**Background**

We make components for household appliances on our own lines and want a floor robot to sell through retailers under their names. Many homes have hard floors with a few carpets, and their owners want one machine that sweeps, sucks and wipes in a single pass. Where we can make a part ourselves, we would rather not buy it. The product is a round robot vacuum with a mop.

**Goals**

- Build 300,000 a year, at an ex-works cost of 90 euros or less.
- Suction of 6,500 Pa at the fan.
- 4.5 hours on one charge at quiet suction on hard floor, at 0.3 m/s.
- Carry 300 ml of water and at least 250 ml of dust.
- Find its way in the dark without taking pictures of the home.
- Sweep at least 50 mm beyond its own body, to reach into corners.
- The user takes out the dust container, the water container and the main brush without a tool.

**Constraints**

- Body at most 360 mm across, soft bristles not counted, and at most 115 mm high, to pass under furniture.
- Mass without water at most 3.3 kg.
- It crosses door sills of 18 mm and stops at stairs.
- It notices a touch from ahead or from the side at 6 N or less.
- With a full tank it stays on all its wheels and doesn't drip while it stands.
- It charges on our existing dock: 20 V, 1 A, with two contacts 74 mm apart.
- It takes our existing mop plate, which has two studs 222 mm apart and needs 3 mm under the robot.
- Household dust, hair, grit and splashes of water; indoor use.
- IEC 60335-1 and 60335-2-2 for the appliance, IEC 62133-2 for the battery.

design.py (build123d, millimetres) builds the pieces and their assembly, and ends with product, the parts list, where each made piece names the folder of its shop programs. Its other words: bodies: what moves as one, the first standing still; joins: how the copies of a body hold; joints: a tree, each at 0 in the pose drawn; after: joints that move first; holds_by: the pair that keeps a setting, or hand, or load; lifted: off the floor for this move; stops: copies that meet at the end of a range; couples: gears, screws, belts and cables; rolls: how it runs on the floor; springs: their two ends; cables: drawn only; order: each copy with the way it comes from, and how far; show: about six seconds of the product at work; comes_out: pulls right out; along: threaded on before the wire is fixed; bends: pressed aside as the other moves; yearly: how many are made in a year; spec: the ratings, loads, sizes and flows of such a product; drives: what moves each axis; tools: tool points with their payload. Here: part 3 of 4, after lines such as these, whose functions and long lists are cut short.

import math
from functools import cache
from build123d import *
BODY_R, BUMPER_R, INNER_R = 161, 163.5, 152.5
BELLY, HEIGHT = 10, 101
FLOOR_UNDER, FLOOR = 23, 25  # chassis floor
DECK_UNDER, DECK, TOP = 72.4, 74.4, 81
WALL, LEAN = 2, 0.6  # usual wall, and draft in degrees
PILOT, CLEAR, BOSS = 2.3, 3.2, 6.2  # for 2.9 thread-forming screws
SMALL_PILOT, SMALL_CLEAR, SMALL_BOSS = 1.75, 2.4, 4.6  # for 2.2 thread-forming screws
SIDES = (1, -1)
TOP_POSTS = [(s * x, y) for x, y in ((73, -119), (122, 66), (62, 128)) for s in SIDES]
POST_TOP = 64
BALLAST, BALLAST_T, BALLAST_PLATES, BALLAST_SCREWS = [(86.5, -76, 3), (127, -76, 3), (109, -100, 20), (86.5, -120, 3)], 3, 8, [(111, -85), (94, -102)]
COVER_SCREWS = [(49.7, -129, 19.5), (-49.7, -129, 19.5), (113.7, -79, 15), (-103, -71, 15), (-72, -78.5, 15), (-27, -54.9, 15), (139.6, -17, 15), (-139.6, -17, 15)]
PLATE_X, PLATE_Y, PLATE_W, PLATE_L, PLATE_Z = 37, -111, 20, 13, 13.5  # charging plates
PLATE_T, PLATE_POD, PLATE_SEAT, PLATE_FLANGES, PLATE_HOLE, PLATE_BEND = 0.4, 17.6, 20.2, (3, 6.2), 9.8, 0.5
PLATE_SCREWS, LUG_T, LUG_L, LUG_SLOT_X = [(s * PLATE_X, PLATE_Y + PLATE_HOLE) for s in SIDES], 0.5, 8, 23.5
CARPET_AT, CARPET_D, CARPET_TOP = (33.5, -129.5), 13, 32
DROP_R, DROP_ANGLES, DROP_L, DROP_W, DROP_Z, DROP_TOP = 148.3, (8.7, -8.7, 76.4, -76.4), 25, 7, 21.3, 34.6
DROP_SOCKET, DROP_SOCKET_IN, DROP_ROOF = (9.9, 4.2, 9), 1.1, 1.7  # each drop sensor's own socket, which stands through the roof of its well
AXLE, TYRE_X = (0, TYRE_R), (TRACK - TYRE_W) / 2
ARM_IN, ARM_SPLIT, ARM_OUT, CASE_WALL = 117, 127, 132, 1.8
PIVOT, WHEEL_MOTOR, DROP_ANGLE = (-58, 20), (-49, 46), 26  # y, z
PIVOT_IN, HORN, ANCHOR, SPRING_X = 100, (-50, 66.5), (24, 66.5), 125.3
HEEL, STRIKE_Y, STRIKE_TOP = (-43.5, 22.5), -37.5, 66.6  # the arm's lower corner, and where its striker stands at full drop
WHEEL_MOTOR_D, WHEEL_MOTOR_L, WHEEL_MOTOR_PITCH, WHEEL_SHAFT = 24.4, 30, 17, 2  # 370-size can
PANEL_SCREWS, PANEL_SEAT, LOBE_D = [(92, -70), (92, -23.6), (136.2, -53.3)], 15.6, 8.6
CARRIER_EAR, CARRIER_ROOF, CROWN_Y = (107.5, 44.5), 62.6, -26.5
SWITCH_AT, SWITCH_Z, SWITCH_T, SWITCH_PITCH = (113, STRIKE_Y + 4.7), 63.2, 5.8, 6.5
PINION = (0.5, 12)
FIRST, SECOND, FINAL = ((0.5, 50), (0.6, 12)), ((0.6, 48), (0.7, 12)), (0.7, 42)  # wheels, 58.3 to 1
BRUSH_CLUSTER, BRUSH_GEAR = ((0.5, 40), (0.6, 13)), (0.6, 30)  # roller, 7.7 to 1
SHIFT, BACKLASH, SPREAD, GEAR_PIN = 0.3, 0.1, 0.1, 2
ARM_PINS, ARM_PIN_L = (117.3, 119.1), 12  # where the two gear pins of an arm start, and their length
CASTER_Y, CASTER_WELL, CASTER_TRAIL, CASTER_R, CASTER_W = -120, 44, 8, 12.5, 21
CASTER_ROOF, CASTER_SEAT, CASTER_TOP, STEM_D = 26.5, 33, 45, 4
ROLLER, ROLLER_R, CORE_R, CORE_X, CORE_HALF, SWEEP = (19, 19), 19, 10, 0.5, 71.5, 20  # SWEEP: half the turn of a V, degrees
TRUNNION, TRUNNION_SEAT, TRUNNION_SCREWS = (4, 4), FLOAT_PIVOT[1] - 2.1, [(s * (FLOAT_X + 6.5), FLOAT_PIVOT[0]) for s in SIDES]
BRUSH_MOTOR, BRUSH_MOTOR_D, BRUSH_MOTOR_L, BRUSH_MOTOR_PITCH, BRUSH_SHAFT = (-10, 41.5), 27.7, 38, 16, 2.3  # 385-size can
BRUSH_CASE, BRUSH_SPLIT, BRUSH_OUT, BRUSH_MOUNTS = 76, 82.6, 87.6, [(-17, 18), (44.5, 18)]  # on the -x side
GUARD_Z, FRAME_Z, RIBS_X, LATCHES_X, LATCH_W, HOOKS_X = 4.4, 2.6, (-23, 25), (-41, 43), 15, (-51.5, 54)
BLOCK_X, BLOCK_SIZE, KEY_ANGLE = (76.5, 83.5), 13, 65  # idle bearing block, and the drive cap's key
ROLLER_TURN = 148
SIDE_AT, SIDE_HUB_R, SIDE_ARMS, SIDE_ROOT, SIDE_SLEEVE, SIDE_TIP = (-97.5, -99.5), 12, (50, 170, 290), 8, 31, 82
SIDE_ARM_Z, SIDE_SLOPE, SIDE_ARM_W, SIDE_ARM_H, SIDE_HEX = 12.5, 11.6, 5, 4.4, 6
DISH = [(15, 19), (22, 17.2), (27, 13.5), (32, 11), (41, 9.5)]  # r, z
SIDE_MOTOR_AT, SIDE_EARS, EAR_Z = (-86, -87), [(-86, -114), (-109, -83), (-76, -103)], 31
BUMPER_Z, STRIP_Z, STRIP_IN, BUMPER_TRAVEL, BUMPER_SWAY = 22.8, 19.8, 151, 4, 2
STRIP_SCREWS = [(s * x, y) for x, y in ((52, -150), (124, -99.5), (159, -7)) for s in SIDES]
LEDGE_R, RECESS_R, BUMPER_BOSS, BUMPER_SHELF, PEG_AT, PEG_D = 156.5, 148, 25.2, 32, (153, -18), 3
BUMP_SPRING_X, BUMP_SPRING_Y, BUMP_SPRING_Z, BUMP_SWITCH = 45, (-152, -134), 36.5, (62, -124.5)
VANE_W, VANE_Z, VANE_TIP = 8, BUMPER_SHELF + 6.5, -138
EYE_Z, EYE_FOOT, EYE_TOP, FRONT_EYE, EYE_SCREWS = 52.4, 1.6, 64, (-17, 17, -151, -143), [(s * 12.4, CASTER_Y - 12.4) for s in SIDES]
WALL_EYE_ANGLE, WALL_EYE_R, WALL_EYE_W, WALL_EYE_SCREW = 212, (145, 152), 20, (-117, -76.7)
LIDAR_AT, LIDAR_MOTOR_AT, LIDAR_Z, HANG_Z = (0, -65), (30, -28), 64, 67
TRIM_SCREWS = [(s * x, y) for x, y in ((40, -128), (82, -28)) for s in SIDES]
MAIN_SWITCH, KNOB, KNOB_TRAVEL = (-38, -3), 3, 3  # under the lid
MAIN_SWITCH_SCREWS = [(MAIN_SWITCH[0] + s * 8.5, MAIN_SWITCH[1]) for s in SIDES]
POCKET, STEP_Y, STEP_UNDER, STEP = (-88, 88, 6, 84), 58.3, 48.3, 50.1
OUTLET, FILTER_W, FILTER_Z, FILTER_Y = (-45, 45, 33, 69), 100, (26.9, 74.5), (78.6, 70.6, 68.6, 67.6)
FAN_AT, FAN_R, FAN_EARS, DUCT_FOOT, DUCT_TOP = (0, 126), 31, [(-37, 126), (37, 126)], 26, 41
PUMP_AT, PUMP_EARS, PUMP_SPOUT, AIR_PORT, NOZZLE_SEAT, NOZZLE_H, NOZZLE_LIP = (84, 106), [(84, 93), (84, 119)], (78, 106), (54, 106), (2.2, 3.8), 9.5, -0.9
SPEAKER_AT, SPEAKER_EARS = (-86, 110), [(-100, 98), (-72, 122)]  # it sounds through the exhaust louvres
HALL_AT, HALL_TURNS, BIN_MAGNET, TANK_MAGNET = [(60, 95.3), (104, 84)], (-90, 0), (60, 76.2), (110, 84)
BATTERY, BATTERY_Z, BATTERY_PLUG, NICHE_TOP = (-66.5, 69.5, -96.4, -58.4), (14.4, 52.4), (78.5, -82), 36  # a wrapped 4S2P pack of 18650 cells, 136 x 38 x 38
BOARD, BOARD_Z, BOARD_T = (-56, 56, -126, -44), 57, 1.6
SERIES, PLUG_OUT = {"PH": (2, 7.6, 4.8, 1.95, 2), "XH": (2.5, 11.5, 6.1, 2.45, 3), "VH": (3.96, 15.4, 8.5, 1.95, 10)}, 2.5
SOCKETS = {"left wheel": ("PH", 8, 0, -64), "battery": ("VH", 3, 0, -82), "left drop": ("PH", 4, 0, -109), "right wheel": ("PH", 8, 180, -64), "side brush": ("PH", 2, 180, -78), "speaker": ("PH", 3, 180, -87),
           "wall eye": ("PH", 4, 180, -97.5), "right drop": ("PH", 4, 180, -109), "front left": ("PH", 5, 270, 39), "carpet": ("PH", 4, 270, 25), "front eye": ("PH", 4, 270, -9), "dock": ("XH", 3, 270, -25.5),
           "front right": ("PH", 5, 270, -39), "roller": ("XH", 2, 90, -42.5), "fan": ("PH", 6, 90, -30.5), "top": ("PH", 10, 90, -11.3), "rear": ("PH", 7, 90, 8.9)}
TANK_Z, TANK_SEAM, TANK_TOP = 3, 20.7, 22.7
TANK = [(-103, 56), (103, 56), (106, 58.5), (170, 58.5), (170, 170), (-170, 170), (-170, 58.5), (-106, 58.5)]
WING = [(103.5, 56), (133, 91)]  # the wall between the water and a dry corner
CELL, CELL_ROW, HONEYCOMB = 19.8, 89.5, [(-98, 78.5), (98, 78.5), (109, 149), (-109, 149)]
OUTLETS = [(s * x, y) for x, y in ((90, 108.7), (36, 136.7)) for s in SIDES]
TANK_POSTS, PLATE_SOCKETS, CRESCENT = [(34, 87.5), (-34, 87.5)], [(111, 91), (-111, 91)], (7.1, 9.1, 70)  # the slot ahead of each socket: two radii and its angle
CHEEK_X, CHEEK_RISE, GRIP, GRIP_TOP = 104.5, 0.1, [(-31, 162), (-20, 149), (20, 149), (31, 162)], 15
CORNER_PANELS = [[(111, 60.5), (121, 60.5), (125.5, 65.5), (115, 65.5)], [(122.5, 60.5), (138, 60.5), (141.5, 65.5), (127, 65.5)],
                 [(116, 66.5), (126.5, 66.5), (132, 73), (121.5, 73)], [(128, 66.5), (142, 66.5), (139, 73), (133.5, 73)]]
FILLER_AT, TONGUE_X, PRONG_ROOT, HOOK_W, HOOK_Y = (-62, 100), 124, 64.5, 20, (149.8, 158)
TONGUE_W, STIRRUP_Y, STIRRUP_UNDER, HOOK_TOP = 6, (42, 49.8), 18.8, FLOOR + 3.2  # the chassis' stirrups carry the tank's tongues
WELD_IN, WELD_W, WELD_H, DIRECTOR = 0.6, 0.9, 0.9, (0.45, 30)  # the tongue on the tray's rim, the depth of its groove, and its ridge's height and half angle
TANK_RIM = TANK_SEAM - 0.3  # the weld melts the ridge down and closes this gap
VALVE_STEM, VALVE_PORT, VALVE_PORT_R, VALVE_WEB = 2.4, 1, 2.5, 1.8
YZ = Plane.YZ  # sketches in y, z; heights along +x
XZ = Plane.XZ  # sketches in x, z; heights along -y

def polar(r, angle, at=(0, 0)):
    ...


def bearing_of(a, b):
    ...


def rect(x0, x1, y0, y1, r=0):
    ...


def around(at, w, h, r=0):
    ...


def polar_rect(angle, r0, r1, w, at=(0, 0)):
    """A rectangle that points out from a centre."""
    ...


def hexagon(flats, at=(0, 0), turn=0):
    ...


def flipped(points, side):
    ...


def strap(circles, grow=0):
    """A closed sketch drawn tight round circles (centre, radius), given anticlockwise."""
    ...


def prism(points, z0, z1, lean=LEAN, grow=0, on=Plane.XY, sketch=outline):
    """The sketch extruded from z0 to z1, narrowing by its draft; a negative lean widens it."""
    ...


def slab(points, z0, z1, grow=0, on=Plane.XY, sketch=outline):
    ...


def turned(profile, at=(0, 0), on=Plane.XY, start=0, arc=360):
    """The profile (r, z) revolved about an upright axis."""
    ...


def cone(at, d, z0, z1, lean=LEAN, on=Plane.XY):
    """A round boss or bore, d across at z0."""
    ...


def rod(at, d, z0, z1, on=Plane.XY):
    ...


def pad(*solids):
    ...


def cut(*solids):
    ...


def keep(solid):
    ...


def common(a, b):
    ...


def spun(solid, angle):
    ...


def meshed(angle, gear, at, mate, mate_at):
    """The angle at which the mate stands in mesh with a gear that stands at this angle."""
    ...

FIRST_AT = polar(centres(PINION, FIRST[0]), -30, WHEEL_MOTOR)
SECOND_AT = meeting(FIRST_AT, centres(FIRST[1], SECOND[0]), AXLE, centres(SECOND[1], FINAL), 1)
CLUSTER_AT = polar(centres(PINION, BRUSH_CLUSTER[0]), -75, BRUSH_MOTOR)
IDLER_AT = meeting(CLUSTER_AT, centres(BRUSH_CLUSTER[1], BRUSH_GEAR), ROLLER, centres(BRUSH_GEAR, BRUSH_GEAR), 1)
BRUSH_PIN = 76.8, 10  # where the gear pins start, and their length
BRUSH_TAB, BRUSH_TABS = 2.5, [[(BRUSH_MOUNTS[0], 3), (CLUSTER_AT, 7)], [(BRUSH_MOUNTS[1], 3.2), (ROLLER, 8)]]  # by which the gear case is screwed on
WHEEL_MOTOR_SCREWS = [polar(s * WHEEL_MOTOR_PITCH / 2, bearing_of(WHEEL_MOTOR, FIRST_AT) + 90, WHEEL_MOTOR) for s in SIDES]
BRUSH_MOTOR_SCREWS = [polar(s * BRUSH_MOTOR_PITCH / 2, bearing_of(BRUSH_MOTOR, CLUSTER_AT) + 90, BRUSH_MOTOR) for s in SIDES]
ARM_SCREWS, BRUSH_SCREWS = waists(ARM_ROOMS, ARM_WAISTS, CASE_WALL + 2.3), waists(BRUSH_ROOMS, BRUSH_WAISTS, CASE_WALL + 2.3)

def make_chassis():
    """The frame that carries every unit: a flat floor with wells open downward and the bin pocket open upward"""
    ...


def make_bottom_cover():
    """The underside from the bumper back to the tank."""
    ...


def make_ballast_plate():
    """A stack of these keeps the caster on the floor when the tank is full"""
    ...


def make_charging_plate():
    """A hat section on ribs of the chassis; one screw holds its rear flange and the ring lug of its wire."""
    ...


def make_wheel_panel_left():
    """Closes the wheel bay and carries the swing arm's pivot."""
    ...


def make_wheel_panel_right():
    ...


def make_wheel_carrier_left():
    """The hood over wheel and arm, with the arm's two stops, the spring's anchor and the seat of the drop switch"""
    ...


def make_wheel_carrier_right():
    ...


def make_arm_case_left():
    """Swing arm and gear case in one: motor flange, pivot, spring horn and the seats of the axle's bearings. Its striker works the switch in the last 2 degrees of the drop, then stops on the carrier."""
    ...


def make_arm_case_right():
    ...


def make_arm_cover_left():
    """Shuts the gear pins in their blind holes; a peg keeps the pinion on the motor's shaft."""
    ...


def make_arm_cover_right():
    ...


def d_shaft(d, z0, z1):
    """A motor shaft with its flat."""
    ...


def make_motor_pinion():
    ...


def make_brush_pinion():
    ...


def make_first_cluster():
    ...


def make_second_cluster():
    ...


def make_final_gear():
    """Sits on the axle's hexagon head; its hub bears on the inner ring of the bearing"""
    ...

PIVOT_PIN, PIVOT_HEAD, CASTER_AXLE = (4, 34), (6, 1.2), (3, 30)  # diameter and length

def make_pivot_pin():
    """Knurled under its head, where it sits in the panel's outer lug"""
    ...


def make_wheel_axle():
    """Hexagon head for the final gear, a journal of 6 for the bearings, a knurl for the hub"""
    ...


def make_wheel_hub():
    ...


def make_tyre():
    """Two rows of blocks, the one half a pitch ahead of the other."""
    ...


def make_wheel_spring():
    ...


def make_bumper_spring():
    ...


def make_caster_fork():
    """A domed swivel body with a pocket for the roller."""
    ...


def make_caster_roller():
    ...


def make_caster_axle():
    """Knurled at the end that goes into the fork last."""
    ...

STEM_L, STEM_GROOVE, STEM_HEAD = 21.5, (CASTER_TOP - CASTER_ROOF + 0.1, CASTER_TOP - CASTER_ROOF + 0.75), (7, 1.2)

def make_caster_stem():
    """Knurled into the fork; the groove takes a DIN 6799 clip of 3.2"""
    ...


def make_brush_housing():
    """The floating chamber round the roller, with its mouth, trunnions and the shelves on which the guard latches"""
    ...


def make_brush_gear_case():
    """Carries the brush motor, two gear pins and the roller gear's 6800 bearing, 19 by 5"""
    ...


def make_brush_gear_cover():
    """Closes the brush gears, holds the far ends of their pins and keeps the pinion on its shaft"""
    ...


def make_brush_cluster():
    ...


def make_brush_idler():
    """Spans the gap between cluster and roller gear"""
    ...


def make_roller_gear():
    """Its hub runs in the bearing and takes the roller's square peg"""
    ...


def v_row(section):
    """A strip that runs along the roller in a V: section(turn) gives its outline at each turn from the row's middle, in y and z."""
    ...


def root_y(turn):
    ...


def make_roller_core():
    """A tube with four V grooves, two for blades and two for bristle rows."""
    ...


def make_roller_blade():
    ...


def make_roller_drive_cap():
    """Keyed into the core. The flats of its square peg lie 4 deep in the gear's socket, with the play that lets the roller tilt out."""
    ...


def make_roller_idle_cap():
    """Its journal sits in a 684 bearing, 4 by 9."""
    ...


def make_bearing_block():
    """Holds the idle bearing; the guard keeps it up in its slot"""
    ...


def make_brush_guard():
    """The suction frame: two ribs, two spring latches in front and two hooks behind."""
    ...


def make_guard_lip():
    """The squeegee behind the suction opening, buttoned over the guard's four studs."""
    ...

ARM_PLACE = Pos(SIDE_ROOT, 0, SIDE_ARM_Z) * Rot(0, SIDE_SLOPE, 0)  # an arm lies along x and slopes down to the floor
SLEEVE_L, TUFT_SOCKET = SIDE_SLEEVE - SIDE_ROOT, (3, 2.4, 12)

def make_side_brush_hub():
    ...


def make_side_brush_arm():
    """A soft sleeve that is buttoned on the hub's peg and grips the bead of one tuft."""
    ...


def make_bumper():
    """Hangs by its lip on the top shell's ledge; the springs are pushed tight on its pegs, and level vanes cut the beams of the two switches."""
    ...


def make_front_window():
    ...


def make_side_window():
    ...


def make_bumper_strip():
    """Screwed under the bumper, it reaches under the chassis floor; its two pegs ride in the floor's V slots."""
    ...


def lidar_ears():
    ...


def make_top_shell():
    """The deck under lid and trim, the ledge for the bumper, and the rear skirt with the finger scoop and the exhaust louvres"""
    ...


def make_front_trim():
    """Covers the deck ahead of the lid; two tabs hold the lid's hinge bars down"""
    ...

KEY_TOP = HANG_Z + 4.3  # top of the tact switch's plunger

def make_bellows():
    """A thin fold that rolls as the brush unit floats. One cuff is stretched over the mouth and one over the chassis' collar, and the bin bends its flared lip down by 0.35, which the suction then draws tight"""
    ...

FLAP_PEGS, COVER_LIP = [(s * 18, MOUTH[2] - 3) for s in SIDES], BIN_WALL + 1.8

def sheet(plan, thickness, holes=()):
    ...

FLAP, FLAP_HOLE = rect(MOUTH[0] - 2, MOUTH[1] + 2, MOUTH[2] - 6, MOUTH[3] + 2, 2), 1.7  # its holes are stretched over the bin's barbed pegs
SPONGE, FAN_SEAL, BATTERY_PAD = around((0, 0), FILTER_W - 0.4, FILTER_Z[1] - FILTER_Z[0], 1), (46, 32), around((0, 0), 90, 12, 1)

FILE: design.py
GASKET_T, FILTER_GASKET_T, FAN_GASKET_T, DUCT_GASKET_T, PAD_T = 2.5, 2.4, 1.6, 1.5, 3.5  # each foam is squeezed by a quarter to a third
GASKET = rect(OUTLET[0] - 4, OUTLET[1] + 4, OUTLET[2] - 3.5, OUTLET[3] + 2.5, 3), rect(*OUTLET[:3], OUTLET[3] - 1, 3)  # outline and opening
FILTER_OPENING = around((0, 0), OUTLET[1] - OUTLET[0] + 2, OUTLET[3] - OUTLET[2] + 2, 3)
PLENUM, TUNNEL = rect(-52, 52, POCKET[3] - 0.3, POCKET[3] + 10), [(44, POCKET[3] + 4), (44, 133, 6), (20, 147, 8)]  # the duct's upright part, and one side of its flat part
DUCT_SIDE = [*PLENUM[1:3], (TUNNEL[0][0], PLENUM[2][1]), *TUNNEL[1:]]
DUCT_GASKET, DUCT_GASKET_HOLE = DUCT_SIDE + flipped(DUCT_SIDE[::-1], -1), 7.7


def make_inlet_flap():
    return sheet(FLAP, 1, [rod(p, FLAP_HOLE, 0, 1) for p in FLAP_PEGS])


def make_filter_sponge():
    return sheet(SPONGE, FILTER_Y[1] - FILTER_Y[2])


def make_outlet_gasket():
    return sheet(GASKET[0], GASKET_T, [slab(GASKET[1], 0, GASKET_T)])


def make_fan_gasket():
    with BuildPart() as ring:
        Cylinder(FAN_SEAL[0] / 2, FAN_GASKET_T, align=(Align.CENTER, Align.CENTER, Align.MIN))
        Hole(FAN_SEAL[1] / 2)
    return ring.part


def make_battery_pad():
    return sheet(BATTERY_PAD, PAD_T)


def make_filter_gasket():
    return sheet(SPONGE, FILTER_GASKET_T, [slab(FILTER_OPENING, 0, FILTER_GASKET_T)])


def make_duct_gasket():
    return sheet(DUCT_GASKET, DUCT_GASKET_T, [rod(p, DUCT_GASKET_HOLE, 0, DUCT_GASKET_T) for p in FAN_EARS])


def grille_slots():
    return [prism(around((x, 51), 5, 32, 2), -POCKET[3] + 2, -POCKET[3] - 3.5, on=XZ) for x in range(-40, 41, 8)]


@cache
def make_fan_duct():
    """Leads from the grille behind the filter to the underside of the fan; the fan's screws and the deck hold it down on its gasket"""
    tunnel, top = TUNNEL + flipped(TUNNEL[::-1], -1), DECK_UNDER - 0.05
    with BuildPart() as duct:
        pad(prism([(x, y, 1) for x, y, r in PLENUM], DUCT_FOOT, top), prism(tunnel, DUCT_FOOT, DUCT_TOP))
        cut(prism(PLENUM, FLOOR, top - 1.8, grow=-1.8), prism(tunnel, FLOOR, DUCT_TOP - WALL, grow=-1.8))
        cut(rod(FAN_AT, FAN_SEAL[1], DUCT_TOP - WALL, DUCT_TOP), *(rod(p, CLEAR, DUCT_TOP - WALL, DUCT_TOP) for p in FAN_EARS), *grille_slots())
    return duct.part


# Water tank
def tank_plan(z0, z1, inset=0, lean=LEAN, edge=0):
    r = BODY_R - inset
    return common(turned([(0, z0), (r, z0), (r - abs(z1 - z0) * math.tan(math.radians(lean)), z1, edge), (0, z1)]), prism(TANK, z0, z1, lean, -inset))


def under_tank(lift):
    """All that lies under the slope at the tank's front edge."""
    return slab([(50, TANK_Z + 7.2 + lift), (72, TANK_Z + lift), (78, TANK_Z - 2 + lift), (50, TANK_Z - 2)], -170, 170, on=YZ)


def under_cheek(side, lift):
    """All that lies under the gentle rise at either side of the tank."""
    return slab(flipped([(CHEEK_X - 8, lift + TANK_Z - 1), (CHEEK_X - 8, lift + TANK_Z), (CHEEK_X, lift + TANK_Z, 60), (170, lift + TANK_Z + (170 - CHEEK_X) * CHEEK_RISE), (170, lift + TANK_Z - 1)], side), -50, -170, on=XZ)


def weld_bead(z0, z1, inset, width, lean=0):
    """A band on the rim of the water's room and on the two posts in it, so far inside their outer faces."""
    far = polar(70, bearing_of(*WING), WING[0])
    side = [WING[0], far, (far[0], 170)]
    room = lambda by, way: common(cone((0, 0), 2 * (BODY_R - by), z0, z1, way), prism(side + flipped(side[::-1], -1), z0, z1, way, -by)).cut(prism(GRIP, z0, z1, -way, by))
    return [room(inset, lean).cut(room(inset + width, -lean)), *(cone(p, 12.4 - 2 * inset, z0, z1, lean).cut(cone(p, 12.4 - 2 * (inset + width), z0, z1, -lean)) for p in TANK_POSTS)]


def valve_holes(at, z):
    """The stem's hole and the two ports that an umbrella valve covers."""
    return [rod(at, VALVE_STEM, z, z + VALVE_WEB), *(rod(polar(VALVE_PORT_R, a, at), VALVE_PORT, z, z + VALVE_WEB) for a in (0, 180))]


def honeycomb():
    """The shallow cells of the tank's underside; the lands between them spread the water."""
    field = common(slab(HONEYCOMB, 0, FLOOR), rod((0, 0), 2 * BODY_R - 5, 0, FLOOR)).cut(slab(rect(-39.5, 39.5, 110.2, 111.2), 0, FLOOR), *(rod(p, 13.4, 0, FLOOR) for p in OUTLETS + TANK_POSTS))
    places = [((k + row % 2 / 2) * CELL, CELL_ROW + row * CELL * math.sqrt(3) / 2) for row in range(-1, 5) for k in range(-6, 6)]
    cells = [prism(hexagon(CELL - 0.4, p, 30), TANK_Z - 0.1, TANK_Z + 0.45, 50) for p in places if math.hypot(*p) < BODY_R + 6]
    return [cell for cell in (Compound(cells) & field).solids() if cell.volume > 3]


OUTLET_SEAT, INLET_VALVE_SEAT = TANK_Z + WALL - 0.2, TANK_SEAM - VALVE_WEB

@cache
def make_tank_tray():
    """It is drawn as it lies under the horn: the ridge on its tongue stands on the floor of the lid's groove."""
    floor, step, (a, b), (near, out, arc) = TANK_Z + WALL, 4, WING, CRESCENT
    far = polar(70, bearing_of(a, b), a)
    corner, line = [polar(-20, bearing_of(a, b), a), far, (180, far[1]), (180, 30)], [polar(k * 0.9, bearing_of(a, b) + 90, p) for p, k in ((a, 2.4), (far, 2.4), (far, 0.2), (a, 0.2))]
    beneath = lambda lift: [under_tank(lift), *(under_cheek(s, lift) for s in SIDES), *(prism(flipped(corner, s), 0, TANK_Z + step + lift, 20, lift + 1) for s in SIDES)]
    well = lambda z0, z1: common(prism(GRIP, z0, z1, 1), cone((0, 0), 2 * (BODY_R - WALL - 0.3), z0, z1, 1))
    crescent = lambda p, r0, r1, z0, z1, wide: common(turned([(r0, z0), (r1, z0), (r1 - 0.15, z1), (r0 + 0.15, z1)], p, start=200, arc=140), prism(around(p, wide, 30), z0, z1, 2))
    chord, (ridge, half_angle), tip = 2 * out * math.sin(math.radians(arc / 2)), DIRECTOR, TANK_SEAM + WELD_H
    base = 2 * ridge * math.tan(math.radians(half_angle)) + 0.1
    with BuildPart() as tray:
        pad(tank_plan(TANK_RIM, TANK_Z, edge=1.5))
        cut(tank_plan(TANK_RIM, floor, WALL).cut(*beneath(WALL)))
        ribs = [prism(flipped(line, s), TANK_Z, TANK_RIM) for s in SIDES] + [prism(GRIP, TANK_Z, TANK_RIM, grow=2.1).cut(prism(GRIP, TANK_RIM, GRIP_TOP + 1.8))]
        pad(*(common(rib, tank_plan(TANK_RIM, floor - 1, 1)) for rib in ribs), *(cone(p, 12.6, floor, TANK_RIM) for p in TANK_POSTS), *(cone(p, 15.6, floor, floor + 4) for p in PLATE_SOCKETS),
            *(crescent(p, near - 2, out + 1.6, floor, floor + 3, chord + 3.2) for p in PLATE_SOCKETS), *(cone(p, 14, floor, OUTLET_SEAT + VALVE_WEB) for p in OUTLETS))
        cut(*beneath(0))
        cut(*honeycomb())
        cut(*(cone(p, 9.6, 0, TANK_RIM - 1.6) for p in TANK_POSTS), *(cone(p, 13, TANK_Z - 0.1, TANK_Z + 0.7, 60) for p in TANK_POSTS), *(cone(p, 13, TANK_Z - 0.1, floor + 2.2, 12) for p in PLATE_SOCKETS),
            *(crescent(p, near, out, TANK_Z - 0.1, floor + 1.4, chord) for p in PLATE_SOCKETS), well(TANK_Z - 0.1, GRIP_TOP),
            *(cone(p, 11.4, TANK_Z - 0.1, OUTLET_SEAT, 25) for p in OUTLETS), *(hole for p in OUTLETS for hole in valve_holes(p, OUTLET_SEAT)),
            cone((-135.5, 78.5), 8.5, TANK_Z + step - 0.1, TANK_Z + step + 0.5, 50), *(prism(flipped(p, s), TANK_Z + step - 0.1, TANK_Z + step + 0.35, 50) for p in CORNER_PANELS for s in SIDES))
        pad(*(prism(around(p, 11.6, 1.4), floor + 2.2, TANK_Z + 1.4) for p in PLATE_SOCKETS))  # where the mop plate's studs catch
        pad(*weld_bead(TANK_RIM, tip - ridge, WELD_IN, WELD_W))
        pad(*weld_bead(tip - ridge, tip, WELD_IN + (WELD_W - base) / 2, base, half_angle))
    return tray.part


@cache
def make_tank_lid():
    """Welded on the tray. Two tongues and a hook hang the tank on the chassis, each with a lead-in; four prongs snap into the bottom cover and let go at a pull of about 13 N"""
    edge, root, grip, tip, half = TANK[2][1], PRONG_ROOT, (FILLER_AT[0], FILLER_AT[1] + 17), STIRRUP_Y[0], TONGUE_W / 2
    prong = lambda x, k: [(x + k * w, y) for w, y in ((4.4, root), (4.4, edge - 8), (5, edge - 8), (6.8, edge - 4.1), (6.8, edge - 3.5), (6, edge - 2.1), (6, root))]
    nose = lambda x, w, y0, y1, by: [(x - w, y1), (x - w, y0 + 1.5 * by), (x - w + by, y0), (x + w - by, y0), (x + w, y0 + 1.5 * by), (x + w, y1)]
    tongue = [(edge + 1, TANK_SEAM), (tip + 3, TANK_SEAM), (tip, TANK_SEAM + 1.1), (tip, TANK_TOP), (edge + 1, TANK_TOP)]
    hook = [(HOOK_Y[1], TANK_SEAM), (BODY_R - 0.7, TANK_SEAM), (BODY_R - 0.8, HOOK_TOP), (HOOK_Y[0], HOOK_TOP), (HOOK_Y[0], HOOK_TOP - 1), (HOOK_Y[0] + 4, FLOOR + 0.1), (HOOK_Y[1], FLOOR + 0.1)]
    with BuildPart() as lid:
        pad(tank_plan(TANK_SEAM, TANK_TOP, 0, 0))
        cut(*(slab(rect(s * TONGUE_X + k * half, s * TONGUE_X + k * 7.4, edge - 1, root), TANK_SEAM, TANK_TOP) for s in SIDES for k in SIDES))
        pad(*(slab(prong(s * TONGUE_X, k), TANK_SEAM + 0.3, TANK_TOP) for s in SIDES for k in SIDES),
            *(common(slab(tongue, s * TONGUE_X - 4, s * TONGUE_X + 4, on=YZ), slab(nose(s * TONGUE_X, half, tip, edge + 1, 1.8), BELLY, FLOOR)) for s in SIDES),
            slab(rect(-18, 18, GRIP[1][1] - 4.1, GRIP[1][1] - 2.3), TANK_SEAM - 1.5, TANK_SEAM), *(slab(rect(s * 50 - 25, s * 50 + 25, TANK[0][1] + 2.1, TANK[0][1] + 3.4), TANK_SEAM - 1.5, TANK_SEAM) for s in SIDES),
            prism([(FILLER_AT, 11.5), (grip, 7.8)], TANK_SEAM, TANK_SEAM - 2, sketch=strap), cone(AIR_PORT, 11, TANK_SEAM, INLET_VALVE_SEAT), cone(TANK_MAGNET, 9, TANK_SEAM, TANK_SEAM - 2.4))
        cut(slab(rect(-HOOK_W / 2, HOOK_W / 2, HOOK_Y[0] - 0.4, HOOK_Y[1]), BELLY, FLOOR + 0.1), slab([(FILLER_AT, 9.7), (grip, 6)], TANK_TOP - 2, FLOOR, sketch=strap), rod(FILLER_AT, 14, BELLY, FLOOR),
            cone(AIR_PORT, 7.5, TANK_TOP - 2, FLOOR, -3), *valve_holes(AIR_PORT, INLET_VALVE_SEAT), rod(TANK_MAGNET, 6.2, TANK_TOP - 3, FLOOR), *weld_bead(TANK_SEAM, TANK_SEAM + WELD_H, WELD_IN - 0.04, WELD_W + 0.08))
        pad(common(slab(hook, -HOOK_W, HOOK_W, on=YZ), prism(nose(0, HOOK_W / 2, HOOK_Y[0] - 0.1, 170, 2.8), TANK_SEAM, HOOK_TOP + 1)))
    return lid.part


@cache
def make_tank_plug():
    """Its wall is squeezed by an eighth in the filler; a tab lifts it"""
    with BuildPart() as plug:
        pad(turned([(0, 1.8), (9.4, 1.8), (9.4, 0), (7.28, 0), (7.28, -2), (7.6, -2.1), (6.5, -4), (5, -4), (5.1, 0), (0, 0)]), slab([((0, 4), 5), ((0, 14), 3)], 0, 1.8, sketch=strap))
    return plug.part


@cache
def make_drip_valve():
    stem = VALVE_STEM / 2 + 0.1
    with BuildPart() as valve:
        pad(turned([(0, -1.3), (1, -1.3, 1.5), (1.7, -0.95), (4, -0.3), (4, 0.2), (3.7, 0.2), (1.6, -0.4), (1.6, 0), (stem, 0), (stem, VALVE_WEB), (stem + 0.35, VALVE_WEB + 0.1), (0.8, 3.4), (0, 3.4)]))
    return valve.part


@cache
def make_air_nozzle():
    """Buttoned into the chassis floor, with a socket for the pump's hose; the tank bends its flared lip up by 0.8 round the air port"""
    seat, roof = NOZZLE_SEAT
    with BuildPart() as nozzle:
        pad(turned([(1, 4.6), (1.6, 4.6), (1.6, NOZZLE_H), (2.9, NOZZLE_H), (3, 6), (4.2, roof + 0.5), (4.2, roof), (3.7, roof), (3.7, seat), (4.4, seat), (4.4, 0.6), (5.9, NOZZLE_LIP), (5.9, NOZZLE_LIP - 0.2), (5.3, NOZZLE_LIP - 0.2), (3.2, 1), (1, 1.4)]))
    return nozzle.part


# Bought parts, by their outsides
def screw(d, length, head_d, head_h, point):
    with BuildPart() as fastener:
        pad(turned([(0, -length), (point[0] / 2, -length), (d / 2, point[1] - length), (d / 2, 0), (head_d / 2, 0), (head_d / 2, head_h / 2), (head_d * 0.32, head_h), (0, head_h)]))
        cut(*(prism(around((0, 0), w, h), head_h, head_h * 0.4, 12) for w, h in ((head_d * 0.55, head_d * 0.16), (head_d * 0.16, head_d * 0.55))))
    return fastener.part


@cache
def tapping_screw(d, length):
    return screw(d, length, *{2.2: (4.2, 1.83), 2.9: (5.5, 2.41)}[d], (0.2 * d, 0.8 * d))


@cache
def collar_screw():
    with BuildPart() as fastener:
        add(screw(2.2, 6.5, 4.2, 2, (0.4, 1.8)))
        pad(rod((0, 0), 8, 0, 0.6))
    return fastener.part


@cache
def machine_screw(d, length):
    return screw(d, length, *{2.5: (5, 2.1), 3: (5.6, 2.4)}[d], (0.77 * d, 0.12 * d))


@cache
def dowel(d, length):
    with BuildPart() as pin:
        Cylinder(d / 2, length, align=(Align.CENTER, Align.CENTER, Align.MIN))
        chamfer(pin.edges().filter_by(GeomType.CIRCLE), d / 10)
    return pin.part


@cache
def ring(inside, outside, width):
    with BuildPart() as race:
        Cylinder(outside / 2, width, align=(Align.CENTER, Align.CENTER, Align.MIN))
        Hole(inside / 2)
    return race.part


@cache
def make_magnet():
    with BuildPart() as magnet:
        Cylinder(3, 3, align=(Align.CENTER, Align.CENTER, Align.MIN))
        chamfer(magnet.edges().filter_by(GeomType.CIRCLE), 0.15)
    return magnet.part


def make_clip():
    with BuildPart() as clip:
        add(ring(3.2, 7, 0.6))
        cut(slab([(0, -1.3), (4, -1.9), (4, 1.9), (0, 1.3)], 0, 0.6))
    return clip.part


def can_motor(d, length, shaft, collar, pitch, thread, tail):
    """Flange at z = 0, shaft toward +z; tail is the diameter and length of the encoder's cap or of the end bearing."""
    with BuildPart() as motor:
        pad(turned([(0, -length), (d / 2, -length, 0.6), (d / 2, 0, 1), (collar / 2, 0), (collar / 2, 1.5), (0, 1.5)]), rod((0, 0), tail[0], -length - tail[1], -length))
        cut(rod((0, 0), shaft + 0.1, -8, 1.5), rod((0, 0), d - 6, -length + 3, -8), *(rod((0, s * pitch / 2), thread, -4, 0) for s in SIDES))
    return motor.part


def armature(d, length, shaft, out):
    with BuildPart() as rotor:
        pad(rod((0, 0), d - 7, -length + 3.2, -8.2), rod((0, 0), shaft, -8.2, out - 3.4), d_shaft(shaft, out - 3.4, out))
    return rotor.part


def make_wheel_motor():
    return can_motor(WHEEL_MOTOR_D, WHEEL_MOTOR_L, WHEEL_SHAFT, 6.4, WHEEL_MOTOR_PITCH, 3, (WHEEL_MOTOR_D - 1, 7))


def make_wheel_motor_rotor():
    return armature(WHEEL_MOTOR_D, WHEEL_MOTOR_L, WHEEL_SHAFT, 5.3)


def make_brush_motor():
    return can_motor(BRUSH_MOTOR_D, BRUSH_MOTOR_L, BRUSH_SHAFT, 10, BRUSH_MOTOR_PITCH, 2.5, (10, 2.5))


def make_brush_motor_rotor():
    return armature(BRUSH_MOTOR_D, BRUSH_MOTOR_L, BRUSH_SHAFT, 5.8)


def ears(points, to, z0, z1, d=7, hole=CLEAR):
    pad(*(slab([(p, d / 2), (to, d / 2 + 0.5)], z0, z1, sketch=strap) for p in points))
    cut(*(rod(p, hole, z0, z1) for p in points))


def make_side_gearmotor():
    with BuildPart() as unit:
        pad(slab([(SIDE_AT, 10.6), (SIDE_MOTOR_AT, 12.4)], FLOOR, 39, sketch=strap), rod(SIDE_AT, 12, DISH[0][1] + 0.4, FLOOR), turned([(0, 39), (12.2, 39), (12.2, 58, 1), (0, 58)], SIDE_MOTOR_AT))
        ears(SIDE_EARS, (-92, -93), EAR_Z, EAR_Z + WALL)
        cut(rod(SIDE_AT, 7.3, DISH[0][1], 30), rod(SIDE_AT, 14.4, 30, 34.2))
    return unit.part


def make_side_gearmotor_shaft():
    with BuildPart() as shaft:
        pad(slab(hexagon(SIDE_HEX), 13, DISH[0][1]), rod((0, 0), 7.2, DISH[0][1], 30.1), rod((0, 0), 14, 30.1, 34.1))
        cut(rod((0, 0), 2.5, 13, 21))
    return shaft.part


def make_bristle_tuft():
    """Straight, it would reach 3.5 under the floor; its outer 17 lie bent along it."""
    w, h, deep = TUFT_SOCKET
    slope, start = math.tan(math.radians(SIDE_SLOPE)), SIDE_SLEEVE + 1
    height = lambda r: SIDE_ARM_Z - (r - SIDE_ROOT) * slope
    face = lambda dz, z: [(start, height(start) + dz), (SIDE_ROOT + (SIDE_ARM_Z + dz - z) / slope, z, 30), (SIDE_TIP + 1, z)]
    with BuildPart() as tuft:
        pad(slab(around((0, 0), w, h, 0.5), SLEEVE_L - deep + 2, SLEEVE_L + 3, on=YZ), prism(around((0, 0), w, h, 0.5), SLEEVE_L - deep + 2, SLEEVE_L - deep, 12, 0.2, YZ))
        for k in range(-3, 4):
            strand, up = [(start, 0.42 * k - 0.22), (SIDE_TIP - abs(k) * 0.2, 1.3 * k - 0.55), (SIDE_TIP - abs(k) * 0.2, 1.3 * k + 0.55), (start, 0.42 * k + 0.22)], 0.3 * (k % 2)
            pad(common(slab(strand, -1, FLOOR), slab(face(up - 0.9, up) + face(up + 0.7, up + 1.6)[::-1], -10, 10, on=XZ)).moved(ARM_PLACE.inverse()))
    return tuft.part


def make_bristle_row():
    places = [x for x in range(-69, 70, 3) if all(abs(x + CORE_X - rib) > 3.4 for rib in RIBS_X)]
    with BuildPart() as row:
        pad(v_row(lambda turn: rect(root_y(turn) - 1.1, root_y(turn) + 1.1, CORE_R - 3.2, CORE_R + 0.8)))
        turns = [SWEEP * (1 - 2 * abs(x) / CORE_HALF) for x in places]
        pad(*(turned([(0, 0), (0.8, 0), (1.3, 9), (0, 9)]).moved(Pos(x, root_y(turn), CORE_R + 0.4) * Rot(-turn, 0, 0)) for x, turn in zip(places, turns)))
        keep(rod((0, 0), 2 * ROLLER_R, -CORE_HALF - 1, CORE_HALF + 1, YZ))
    return row.part


def make_lidar():
    """Base plate, belt cover and offset motor."""
    with BuildPart() as lidar:
        pad(slab([(LIDAR_AT, 33), (LIDAR_MOTOR_AT, 12.5)], LIDAR_Z, HANG_Z, sketch=strap), slab([(LIDAR_AT, 29), (LIDAR_MOTOR_AT, 8)], HANG_Z, HANG_Z + 4.6, sketch=strap), rod(LIDAR_MOTOR_AT, 24.4, 52, LIDAR_Z))
        ears(lidar_ears(), LIDAR_AT, HANG_Z - WALL, HANG_Z, 6, SMALL_CLEAR)
        cut(rod(LIDAR_AT, 40.2, HANG_Z - 1, HANG_Z + 4.6))
    return lidar.part


def make_lidar_head():
    with BuildPart() as head:
        pad(turned([(0, HANG_Z - 0.9), (20, HANG_Z - 0.9), (20, HANG_Z + 4.8), (30, HANG_Z + 4.8), (30, HEIGHT - 4, 3), (0, HEIGHT - 4)]))
        cut(*(rod((x, TOP + 9), d, 24, 31, XZ) for x, d in ((-10, 7), (9, 9))))
    return head.part


FAN_Z = DUCT_TOP + 1.1


def make_fan():
    """Volute, motor and driver board."""
    with BuildPart() as fan:
        pad(turned([(0, FAN_Z), (FAN_R, FAN_Z, 3), (FAN_R, FAN_Z + 15, 3), (16, FAN_Z + 15), (16, FAN_Z + 23), (0, FAN_Z + 23)], FAN_AT), slab(around(FAN_AT, 34, 34, 4), FAN_Z + 23, FAN_Z + 24.6),
            slab(rect(-40, 0, FAN_AT[1] + 8, FAN_AT[1] + 25), FAN_Z + 1.5, FAN_Z + 14))
        ears(FAN_EARS, FAN_AT, FAN_Z, FAN_Z + 1.4)
        pad(*(ring(CLEAR, 7, 1.1).moved(Pos(*p, DUCT_TOP)) for p in FAN_EARS))
        cut(rod(FAN_AT, 28, FAN_Z, FAN_Z + 2), rod(FAN_AT, 2 * FAN_R - 4, FAN_Z + 2, FAN_Z + 13), rod(FAN_AT, 3.1, FAN_Z + 13, FAN_Z + 17), rod(FAN_AT, 20.4, FAN_Z + 17, FAN_Z + 21.2),
            slab(rect(-41, -2, FAN_AT[1] + 9.5, FAN_AT[1] + 23.5), FAN_Z + 3, FAN_Z + 12.5))
    return fan.part


def make_fan_impeller():
    with BuildPart() as impeller:
        pad(rod((0, 0), 48, 11, 12.4), rod((0, 0), 3, 12.4, 17.1), rod((0, 0), 20, 17.1, 21.1), *(spun(slab([(12, 0), (20.5, 11), (20, 11.8), (11.4, 0.8)], 3, 11), 40 * k) for k in range(9)))
    return impeller.part


def make_battery():
    x0, x1, y0, y1 = BATTERY
    with BuildPart() as pack:
        pad(slab(rect(y0, y1, *BATTERY_Z, 9.5), x0, x1, on=YZ))
    return pack.part


def snap_ears(x, roof, top, width):
    """Two sprung ears on a bought unit's flanks at x, which reach down from its top and catch over the roof that it stands through."""
    ear = [(x - 0.3, top), (x - 0.3, top - 1.6), (x + 0.3, top - 1.8), (x + 0.3, roof + 0.1), (x + 1.8, roof + 0.1), (x + 1.1, top - 1.6), (x + 0.4, top)]
    return [slab(flipped(ear, s), -width / 2, width / 2, on=XZ) for s in SIDES]


def make_battery_plug():
    """A receptacle whose two ears snap through the roof of the niche, with the pack's plug in place; z = 0 is under that roof."""
    with BuildPart() as pair:
        pad(slab(around((0, 0), 7.4, 6.6), -5, 12), slab(around((0, 0), 7.4, 12), -1.4, 0), slab(around((0, 0), 6.8, 6.2), -11.5, -5), slab(rect(-5.4, -3.3, -1.7, 1.7), -10, -3),
            *(spun(ear, 90) for ear in snap_ears(3.4, 1.8, 11, 4)))
    return pair.part


def make_drop_sensor():
    """With its socket, the lead's plug in it, and two ears."""
    long, wide, high = DROP_SOCKET
    with BuildPart() as sensor:
        pad(slab(around((0, 0), DROP_L, DROP_W, 1), DROP_Z, DROP_TOP), *(slab(around((s * 5.9, 0), 11, DROP_W - 1.6, 0.8), DROP_Z - 1, DROP_Z) for s in SIDES))
        pad(slab(around((0, DROP_SOCKET_IN), long, wide), DROP_TOP, DROP_TOP + high), *(ear.moved(Pos(0, DROP_SOCKET_IN, DROP_TOP)) for ear in snap_ears(long / 2, DROP_ROOF, high - 1, 3)))
    return sensor.part


def make_carpet_sensor():
    neck = CARPET_D - 2.6
    with BuildPart() as sensor:
        pad(rod((0, 0), CARPET_D - 0.3, 18.5, FLOOR - 0.5), rod((0, 0), CARPET_D + 2.6, FLOOR_UNDER - WALL, FLOOR_UNDER), rod((0, 0), neck, FLOOR - 0.5, CARPET_TOP), *snap_ears(neck / 2, FLOOR, CARPET_TOP, 2))
    return sensor.part


def make_ring_lug():
    """Lies under z = 0, with its crimped barrel toward +x."""
    with BuildPart() as lug:
        pad(slab([((0, 0), 2.3), ((4, 0), 1)], -LUG_T, 0, sketch=strap), rod((0, -1.2), 2.2, 3.5, LUG_L, YZ))
        cut(rod((0, 0), SMALL_CLEAR, -LUG_T, 0))
    return lug.part


def make_bumper_switch():
    """A light barrier with a level slot, open to both sides; the vane cuts its beam after 1.5 of travel."""
    vane = VANE_Z - BUMPER_SHELF
    with BuildPart() as switch:
        pad(slab(rect(-3, 3, -14.5, -4), 0, vane + 5), slab(rect(-3.5, 3.5, -4, 3.5, 1), 0, 1.6))
        cut(slab(rect(-4, 4, -15, -8), vane - 1.6, vane + 1.6), rod((0, 0), SMALL_CLEAR, 0, 1.6))
    return switch.part


def make_main_switch():
    with BuildPart() as switch:
        pad(slab(around(MAIN_SWITCH, 11.6, 5.8), HANG_Z - 5.8, HANG_Z - 0.6), slab(around(MAIN_SWITCH, 22, 5.8, 1.5), HANG_Z - 0.6, HANG_Z))
        cut(slab(around(MAIN_SWITCH, KNOB + KNOB_TRAVEL, KNOB + 0.1), HANG_Z - 3, HANG_Z), *(rod(p, SMALL_CLEAR, HANG_Z - 0.6, HANG_Z) for p in MAIN_SWITCH_SCREWS))
    return switch.part


def make_switch_knob():
    """Drawn switched on."""
    with BuildPart() as knob:
        pad(slab(around((MAIN_SWITCH[0] - KNOB_TRAVEL / 2, MAIN_SWITCH[1]), KNOB, KNOB, 0.3), HANG_Z - 2.95, DECK + 3.6))
    return knob.part


def make_wheel_switch():
    with BuildPart() as switch:
        pad(slab(rect(-6.4, 6.4, -2.5, 3.2), -SWITCH_T / 2, SWITCH_T / 2))
        cut(slab(rect(-6, -5.8, -1, 3.2), -1.6, 1.6), *(rod((s * SWITCH_PITCH / 2, 0), SMALL_CLEAR, -SWITCH_T / 2, SWITCH_T / 2) for s in SIDES))
    return switch.part


def make_switch_lever():
    """The arm's striker presses it in by 1.2 when the wheel hangs free."""
    tip = SWITCH_AT[1] - STRIKE_Y + 1.2
    with BuildPart() as lever:
        pad(slab([(-6, -1), (-5.8, -1), (-5.8, 3.85), (5.5, tip - 0.2), (5.5, tip), (-6, 4)], -1.6, 1.6))
    return lever.part


def make_front_eye():
    x0, x1, y0, y1 = FRONT_EYE
    with BuildPart() as eye:
        pad(slab(rect(*FRONT_EYE), EYE_Z, EYE_TOP), slab(rect(x0, x1, y1, EYE_SCREWS[0][1] + 3.4), EYE_Z, EYE_Z + EYE_FOOT), *(rod((x, 59), 5, -y0, 2 - y0, XZ) for x in (-12, -4, 4, 12)))
        cut(*(rod(p, SMALL_CLEAR, EYE_Z, EYE_Z + EYE_FOOT) for p in EYE_SCREWS))
    return eye.part


def make_wall_eye():
    """Looks straight out through the middle of the side window."""
    with BuildPart() as eye:
        pad(slab(polar_rect(WALL_EYE_ANGLE, *WALL_EYE_R, WALL_EYE_W), EYE_Z, EYE_TOP), slab(polar_rect(WALL_EYE_ANGLE, -3.4, 6, 7, WALL_EYE_SCREW), EYE_Z, EYE_Z + EYE_FOOT))
        cut(rod(WALL_EYE_SCREW, SMALL_CLEAR, EYE_Z, EYE_Z + EYE_FOOT))
    return eye.part


def make_hall_switch():
    with BuildPart() as switch:
        pad(slab(rect(-3.5, 9, -3.5, 3.5, 1), 0, 1.2), slab(rect(4.5, 8, -2, 2), -5.8, 0))
        cut(rod((0, 0), SMALL_CLEAR, 0, 1.2))
    return switch.part


def make_speaker():
    with BuildPart() as speaker:
        pad(turned([(0, FLOOR + 1), (8, FLOOR + 1), (8, EAR_Z - 1), (14, EAR_Z), (14, EAR_Z + 8), (12, EAR_Z + 8), (12, EAR_Z + 7), (4, EAR_Z + 4), (0, EAR_Z + 5)], SPEAKER_AT))
        ears(SPEAKER_EARS, SPEAKER_AT, EAR_Z, EAR_Z + WALL)
    return speaker.part


def make_air_pump():
    x, y = PUMP_AT
    with BuildPart() as pump:
        pad(rod((y, FLOOR + 8), 15.5, x - 6, x + 22, YZ), slab(around((y, FLOOR + 8), 16, 16, 3), x - 18, x + 4, on=YZ), rod(PUMP_SPOUT, 3, FLOOR + 15, FLOOR + 20))
        ears(PUMP_EARS, PUMP_AT, EAR_Z, EAR_Z + WALL)
    return pump.part


def make_fine_filter():
    """Pleats in a frame."""
    deep, high = FILTER_Y[0] - FILTER_Y[1], FILTER_Z[1] - FILTER_Z[0]
    folds = [(x, 1 + (deep - 2) * (k % 2)) for k, x in enumerate(range(-48, 49, 3))]
    with BuildPart() as cassette:
        pad(slab(rect(-FILTER_W / 2, FILTER_W / 2, 0, deep), 0, high))
        cut(slab(rect(-47, 47, -1, deep + 1), 3, high - 3))
        pad(slab([(x, y - 0.5) for x, y in folds] + [(x, y + 0.5) for x, y in folds[::-1]], 2, high - 2))
    return cassette.part


def make_filter_mesh():
    return sheet(SPONGE, FILTER_Y[2] - FILTER_Y[3])


@cache
def socket(series, poles):
    """A side-entry header with its keyed plug in place; the mouth is at x = 0 and faces +x."""
    pitch, deep, high, end, amperes = SERIES[series]
    row = (poles - 1) * pitch / 2
    with BuildPart() as pair:
        pad(slab(rect(-deep, 0, -row - end, row + end), 0, high), slab(rect(0, PLUG_OUT, 0.4 - row - end, row + end - 0.4), 0.4, high - 0.4))
        cut(slab(rect(-4, 0, -row, row), high - 0.5, high))
    return pair.part


def make_tact_switch():
    with BuildPart() as switch:
        Box(6, 6, 3.4, align=(Align.CENTER, Align.CENTER, Align.MIN))
        cut(rod((0, 0), 3.6, 1.2, 3.4))
    return switch.part


def make_tact_plunger():
    return dowel(3.5, KEY_TOP - HANG_Z - 1.5)


# Places
def across(side, x, at, angle=0):
    """Lays a piece's z axis along x, pointing to that side of the robot."""
    return Plane((side * x, *at), x_dir=(0, *polar(1, angle)), z_dir=(side, 0, 0)).location


def from_below(at, z):
    return Location((*at, z), (180, 0, 0))


def socket_mouth(name):
    series, poles, way, along = SOCKETS[name]
    return {0: (BOARD[1], along), 180: (BOARD[0], along), 270: (along, BOARD[2]), 90: (along, BOARD[3])}[way]


def sockets(*kind):
    return [Location((*socket_mouth(name), BOARD_Z + BOARD_T), (0, 0, way)) for name, (series, poles, way, along) in SOCKETS.items() if (series, poles) == kind]


def plug(name, across_by=0, out=0):
    """Where the wires leave a plug, or a point so far out from there."""
    series, poles, way, along = SOCKETS[name]
    return (*polar(across_by, way + 90, polar(PLUG_OUT + out, way, socket_mouth(name))), BOARD_Z + BOARD_T + SERIES[series][2] / 2)


SECOND_TURN = meshed(0, FINAL, AXLE, SECOND[1], SECOND_AT)
FIRST_TURN = meshed(SECOND_TURN, SECOND[0], SECOND_AT, FIRST[1], FIRST_AT)
PINION_TURN = meshed(FIRST_TURN, FIRST[0], FIRST_AT, PINION, WHEEL_MOTOR)
PEG_TURN = ROLLER_TURN + KEY_ANGLE
IDLER_TURN = meshed(PEG_TURN, BRUSH_GEAR, ROLLER, BRUSH_GEAR, IDLER_AT)
CLUSTER_TURN = meshed(IDLER_TURN, BRUSH_GEAR, IDLER_AT, BRUSH_CLUSTER[1], CLUSTER_AT)
BRUSH_PINION_TURN = meshed(CLUSTER_TURN, BRUSH_CLUSTER[0], CLUSTER_AT, PINION, BRUSH_MOTOR)
HOME, ON_ROLLER, ON_CASTER = Location(), Location((CORE_X, *ROLLER), (ROLLER_TURN, 0, 0)), Location((0, CASTER_Y, 0))
LEANING = lambda y: Location((0, y, FILTER_Z[0]), (-LEAN, 0, 0))  # the filters lean with the bin's rear wall
ON_FILTER = lambda y: LEANING(y) * Location((0, 0, (FILTER_Z[1] - FILTER_Z[0]) / 2), (90, 0, 0))
ON_SWITCH = [Location((s * SWITCH_AT[0], SWITCH_AT[1], SWITCH_Z + SWITCH_T / 2), turn) for s, turn in zip(SIDES, ((180, 0, 0), (0, 0, 180)))]
BALLAST_Z = [EAR_Z + k * BALLAST_T for k in range(BALLAST_PLATES + 1)]
WHEEL_BEARINGS, FIRST_X, SECOND_X, FINAL_X, AXLE_X = (108, 114.2), 119.1, 122.4, 119.2, 100.4

if __name__ == "__main__":
    medium, small, small_long = tapping_screw(2.9, 9.5), tapping_screw(2.2, 6.5), tapping_screw(2.2, 9.5)
    wheel_motor, wheel_rotor, wheel_spring, bumper_spring, wheel_switch = make_wheel_motor(), make_wheel_motor_rotor(), make_wheel_spring(), make_bumper_spring(), make_wheel_switch()
    tuft, bristle_row, drop_sensor, bumper_switch, hall_switch, switch_lever = make_bristle_tuft(), make_bristle_row(), make_drop_sensor(), make_bumper_switch(), make_hall_switch(), make_switch_lever()
    ring_lug = make_ring_lug()
    assembly = Compound(children=[
        HOME * make_chassis(),  # Chassis-1
        HOME * make_bottom_cover(),  # Bottom cover-1
        *[from_below((x, y), z) * medium for x, y, z in COVER_SCREWS],  # Cover screw
        *[Location((s * PLATE_X, PLATE_Y, PLATE_Z)) * make_charging_plate() for s in SIDES],  # Charging plate
        *[Location((*p, PLATE_SEAT), (0, 0, turn)) * ring_lug for p, turn in zip(PLATE_SCREWS, (180, 0))],  # Ring lug
        *[from_below(p, PLATE_SEAT - LUG_T) * small for p in PLATE_SCREWS],  # Plate screw
        *[Rot(0, 0, a) * Pos(0, -DROP_R) * drop_sensor for a in DROP_ANGLES],  # Drop sensor
        Location(CARPET_AT) * make_carpet_sensor(),  # Carpet sensor-1
        HOME * make_battery(),  # Battery-1
        Location((0, -75, BELLY + WALL)) * make_battery_pad(),  # Battery pad-1
        Location((*BATTERY_PLUG, NICHE_TOP)) * make_battery_plug(),  # Battery plug-1
        *[Location((0, 0, z)) * make_ballast_plate() for z in BALLAST_Z[:-1]],  # Ballast plate
        *[Location((*p, BALLAST_Z[-1])) * tapping_screw(2.9, 32) for p in BALLAST_SCREWS],  # Ballast screw
        HOME * make_wheel_panel_left(),  # Wheel panel left-1
        HOME * make_wheel_panel_right(),  # Wheel panel right-1
        HOME * make_wheel_carrier_left(),  # Wheel carrier left-1
        HOME * make_wheel_carrier_right(),  # Wheel carrier right-1
        *[from_below(p, PANEL_SEAT) * tapping_screw(2.9, 16) for s in SIDES for p in flipped(PANEL_SCREWS, s)],  # Panel screw
        *[Location((s * CARRIER_EAR[0], CARRIER_EAR[1], FLOOR + WALL)) * medium for s in SIDES],  # Carrier screw
        *[across(-s, -ARM_SPLIT - 3.55, PIVOT) * make_pivot_pin() for s in SIDES],  # Pivot pin
        HOME * make_arm_case_left(),  # Arm case left-1
        HOME * make_arm_case_right(),  # Arm case right-1
        HOME * make_arm_cover_left(),  # Arm cover left-1
        HOME * make_arm_cover_right(),  # Arm cover right-1
        *[across(s, ARM_SPLIT + 2.8, p) * small_long for s in SIDES for p in ARM_SCREWS],  # Arm screw
        *[across(s, ARM_IN, WHEEL_MOTOR, bearing_of(WHEEL_MOTOR, FIRST_AT)) * wheel_motor for s in SIDES],  # Wheel motor
        *[across(s, ARM_IN, WHEEL_MOTOR, PINION_TURN) * wheel_rotor for s in SIDES],  # Wheel motor rotor
        *[across(s, ARM_IN + CASE_WALL, p) * machine_screw(3, 5) for s in SIDES for p in WHEEL_MOTOR_SCREWS],  # Wheel motor screw
        *[across(s, ARM_IN + 1.9, WHEEL_MOTOR, PINION_TURN) * make_motor_pinion() for s in SIDES],  # Motor pinion
        *[across(s, FIRST_X, FIRST_AT, FIRST_TURN) * make_first_cluster() for s in SIDES],  # First cluster

        *[across(s, SECOND_X, SECOND_AT, SECOND_TURN) * make_second_cluster() for s in SIDES],  # Second cluster
        *[across(s, x, p) * dowel(GEAR_PIN, ARM_PIN_L) for s in SIDES for x, p in zip(ARM_PINS, (FIRST_AT, SECOND_AT))],  # Arm gear pin
        *[across(s, FINAL_X, AXLE) * make_final_gear() for s in SIDES],  # Final gear
        *[across(s, AXLE_X, AXLE) * make_wheel_axle() for s in SIDES],  # Wheel axle
        *[across(s, x, AXLE) * ring(6, 8.2, 5) for s in SIDES for x in WHEEL_BEARINGS],  # Wheel bearing inner
        *[across(s, x, AXLE) * ring(8.6, 13, 5) for s in SIDES for x in WHEEL_BEARINGS],  # Wheel bearing outer
        *[across(s, TYRE_X, AXLE) * make_wheel_hub() for s in SIDES],  # Wheel hub
        *[across(s, TYRE_X, AXLE) * make_tyre() for s in SIDES],  # Tyre
        *[Location((s * SPRING_X, *HORN), (-90, 0, 0)) * wheel_spring for s in SIDES],  # Wheel spring
        *[place * wheel_switch for place in ON_SWITCH],  # Wheel switch
        *[place * switch_lever for place in ON_SWITCH],  # Switch lever
        *[Location((s * SWITCH_AT[0] + k * SWITCH_PITCH / 2, SWITCH_AT[1], SWITCH_Z + SWITCH_T)) * tapping_screw(2.2, 12) for s in SIDES for k in SIDES],  # Wheel switch screw
        ON_CASTER * make_caster_fork(),  # Caster fork-1
        across(1, 0, (CASTER_Y + CASTER_TRAIL, CASTER_R)) * make_caster_roller(),  # Caster roller-1
        across(1, -CASTER_AXLE[1] / 2, (CASTER_Y + CASTER_TRAIL, CASTER_R)) * make_caster_axle(),  # Caster axle-1
        ON_CASTER * Pos(0, 0, CASTER_ROOF) * make_caster_stem(),  # Caster stem-1
        ON_CASTER * Pos(0, 0, CASTER_ROOF + STEM_GROOVE[0] + 0.02) * make_clip(),  # Caster clip-1
        HOME * make_brush_housing(),  # Brush housing-1
        *[from_below(p, TRUNNION_SEAT) * collar_screw() for p in TRUNNION_SCREWS],  # Trunnion screw
        HOME * make_brush_gear_case(),  # Brush gear case-1
        HOME * make_brush_gear_cover(),  # Brush gear cover-1
        *[across(-1, BRUSH_SPLIT + 2.4, p) * tapping_screw(2.2, 8) for p in BRUSH_SCREWS],  # Brush cover screw
        *[across(-1, BRUSH_CASE + BRUSH_TAB, p) * small_long for p in BRUSH_MOUNTS],  # Brush case screw
        across(-1, BRUSH_CASE, BRUSH_MOTOR, bearing_of(BRUSH_MOTOR, CLUSTER_AT)) * make_brush_motor(),  # Brush motor-1
        across(-1, BRUSH_CASE, BRUSH_MOTOR, BRUSH_PINION_TURN) * make_brush_motor_rotor(),  # Brush motor rotor-1
        *[across(-1, BRUSH_CASE + CASE_WALL, p) * machine_screw(2.5, 5) for p in BRUSH_MOTOR_SCREWS],  # Brush motor screw
        across(-1, BRUSH_CASE + 2.4, BRUSH_MOTOR, BRUSH_PINION_TURN) * make_brush_pinion(),  # Brush pinion-1
        across(-1, BRUSH_CASE + 2.7, CLUSTER_AT, CLUSTER_TURN) * make_brush_cluster(),  # Brush cluster-1
        across(-1, BRUSH_CASE + 6.2, IDLER_AT, IDLER_TURN) * make_brush_idler(),  # Brush idler-1
        *[across(-1, BRUSH_PIN[0], p) * dowel(GEAR_PIN, BRUSH_PIN[1]) for p in (CLUSTER_AT, IDLER_AT)],  # Brush gear pin
        across(-1, BRUSH_CASE - 1.7, ROLLER, PEG_TURN) * make_roller_gear(),  # Roller gear-1
        across(-1, BRUSH_CASE + 1, ROLLER) * ring(10, 12.9, 5),  # Drive bearing inner-1
        across(-1, BRUSH_CASE + 1, ROLLER) * ring(13.3, 19, 5),  # Drive bearing outer-1
        ON_ROLLER * make_roller_core(),  # Roller core-1
        *[ON_ROLLER * Rot(a, 0, 0) * make_roller_blade() for a in (0, 180)],  # Roller blade
        *[ON_ROLLER * Rot(a, 0, 0) * bristle_row for a in (90, 270)],  # Bristle row
        across(-1, CORE_HALF - CORE_X, ROLLER, PEG_TURN) * make_roller_drive_cap(),  # Roller drive cap-1
        across(1, CORE_HALF + CORE_X, ROLLER) * make_roller_idle_cap(),  # Roller idle cap-1
        across(1, BLOCK_X[0], ROLLER) * ring(4, 5.6, 4),  # Idle bearing inner-1
        across(1, BLOCK_X[0], ROLLER) * ring(6, 9, 4),  # Idle bearing outer-1
        across(1, BLOCK_X[0], ROLLER) * make_bearing_block(),  # Bearing block-1
        HOME * make_brush_guard(),  # Brush guard-1
        HOME * make_guard_lip(),  # Guard lip-1
        HOME * make_bellows(),  # Bellows-1
        HOME * make_side_gearmotor(),  # Side gearmotor-1
        Location(SIDE_AT) * make_side_gearmotor_shaft(),  # Side gearmotor shaft-1
        *[Location((*p, EAR_Z + WALL)) * medium for p in SIDE_EARS],  # Gearmotor screw
        Location(SIDE_AT) * make_side_brush_hub(),  # Side brush hub-1
        *[Location(SIDE_AT) * Rot(0, 0, a) * ARM_PLACE * make_side_brush_arm() for a in SIDE_ARMS],  # Side brush arm
        *[Location(SIDE_AT) * Rot(0, 0, a) * ARM_PLACE * tuft for a in SIDE_ARMS],  # Bristle tuft
        from_below(SIDE_AT, 11) * machine_screw(2.5, 8),  # Side brush screw-1
        HOME * make_bumper(),  # Bumper-1
        HOME * make_front_window(),  # Front window-1
        HOME * make_side_window(),  # Side window-1
        HOME * make_bumper_strip(),  # Bumper strip-1
        *[from_below(p, STRIP_Z + 1.6) * small_long for p in STRIP_SCREWS],  # Strip screw
        *[Location((s * BUMP_SPRING_X, BUMP_SPRING_Y[0], BUMP_SPRING_Z), (-90, 0, 0)) * bumper_spring for s in SIDES],  # Bumper spring
        *[Location((s * BUMP_SWITCH[0], BUMP_SWITCH[1], BUMPER_SHELF)) * bumper_switch for s in SIDES],  # Bumper switch
        *[Location((s * BUMP_SWITCH[0], BUMP_SWITCH[1], BUMPER_SHELF + 1.6)) * small for s in SIDES],  # Bumper switch screw
        HOME * make_top_shell(),  # Top shell-1
        *[from_below(p, POST_TOP - WALL) * medium for p in TOP_POSTS],  # Shell screw
        HOME * make_front_trim(),  # Front trim-1
        *[from_below(p, DECK_UNDER) * small for p in TRIM_SCREWS],  # Trim screw
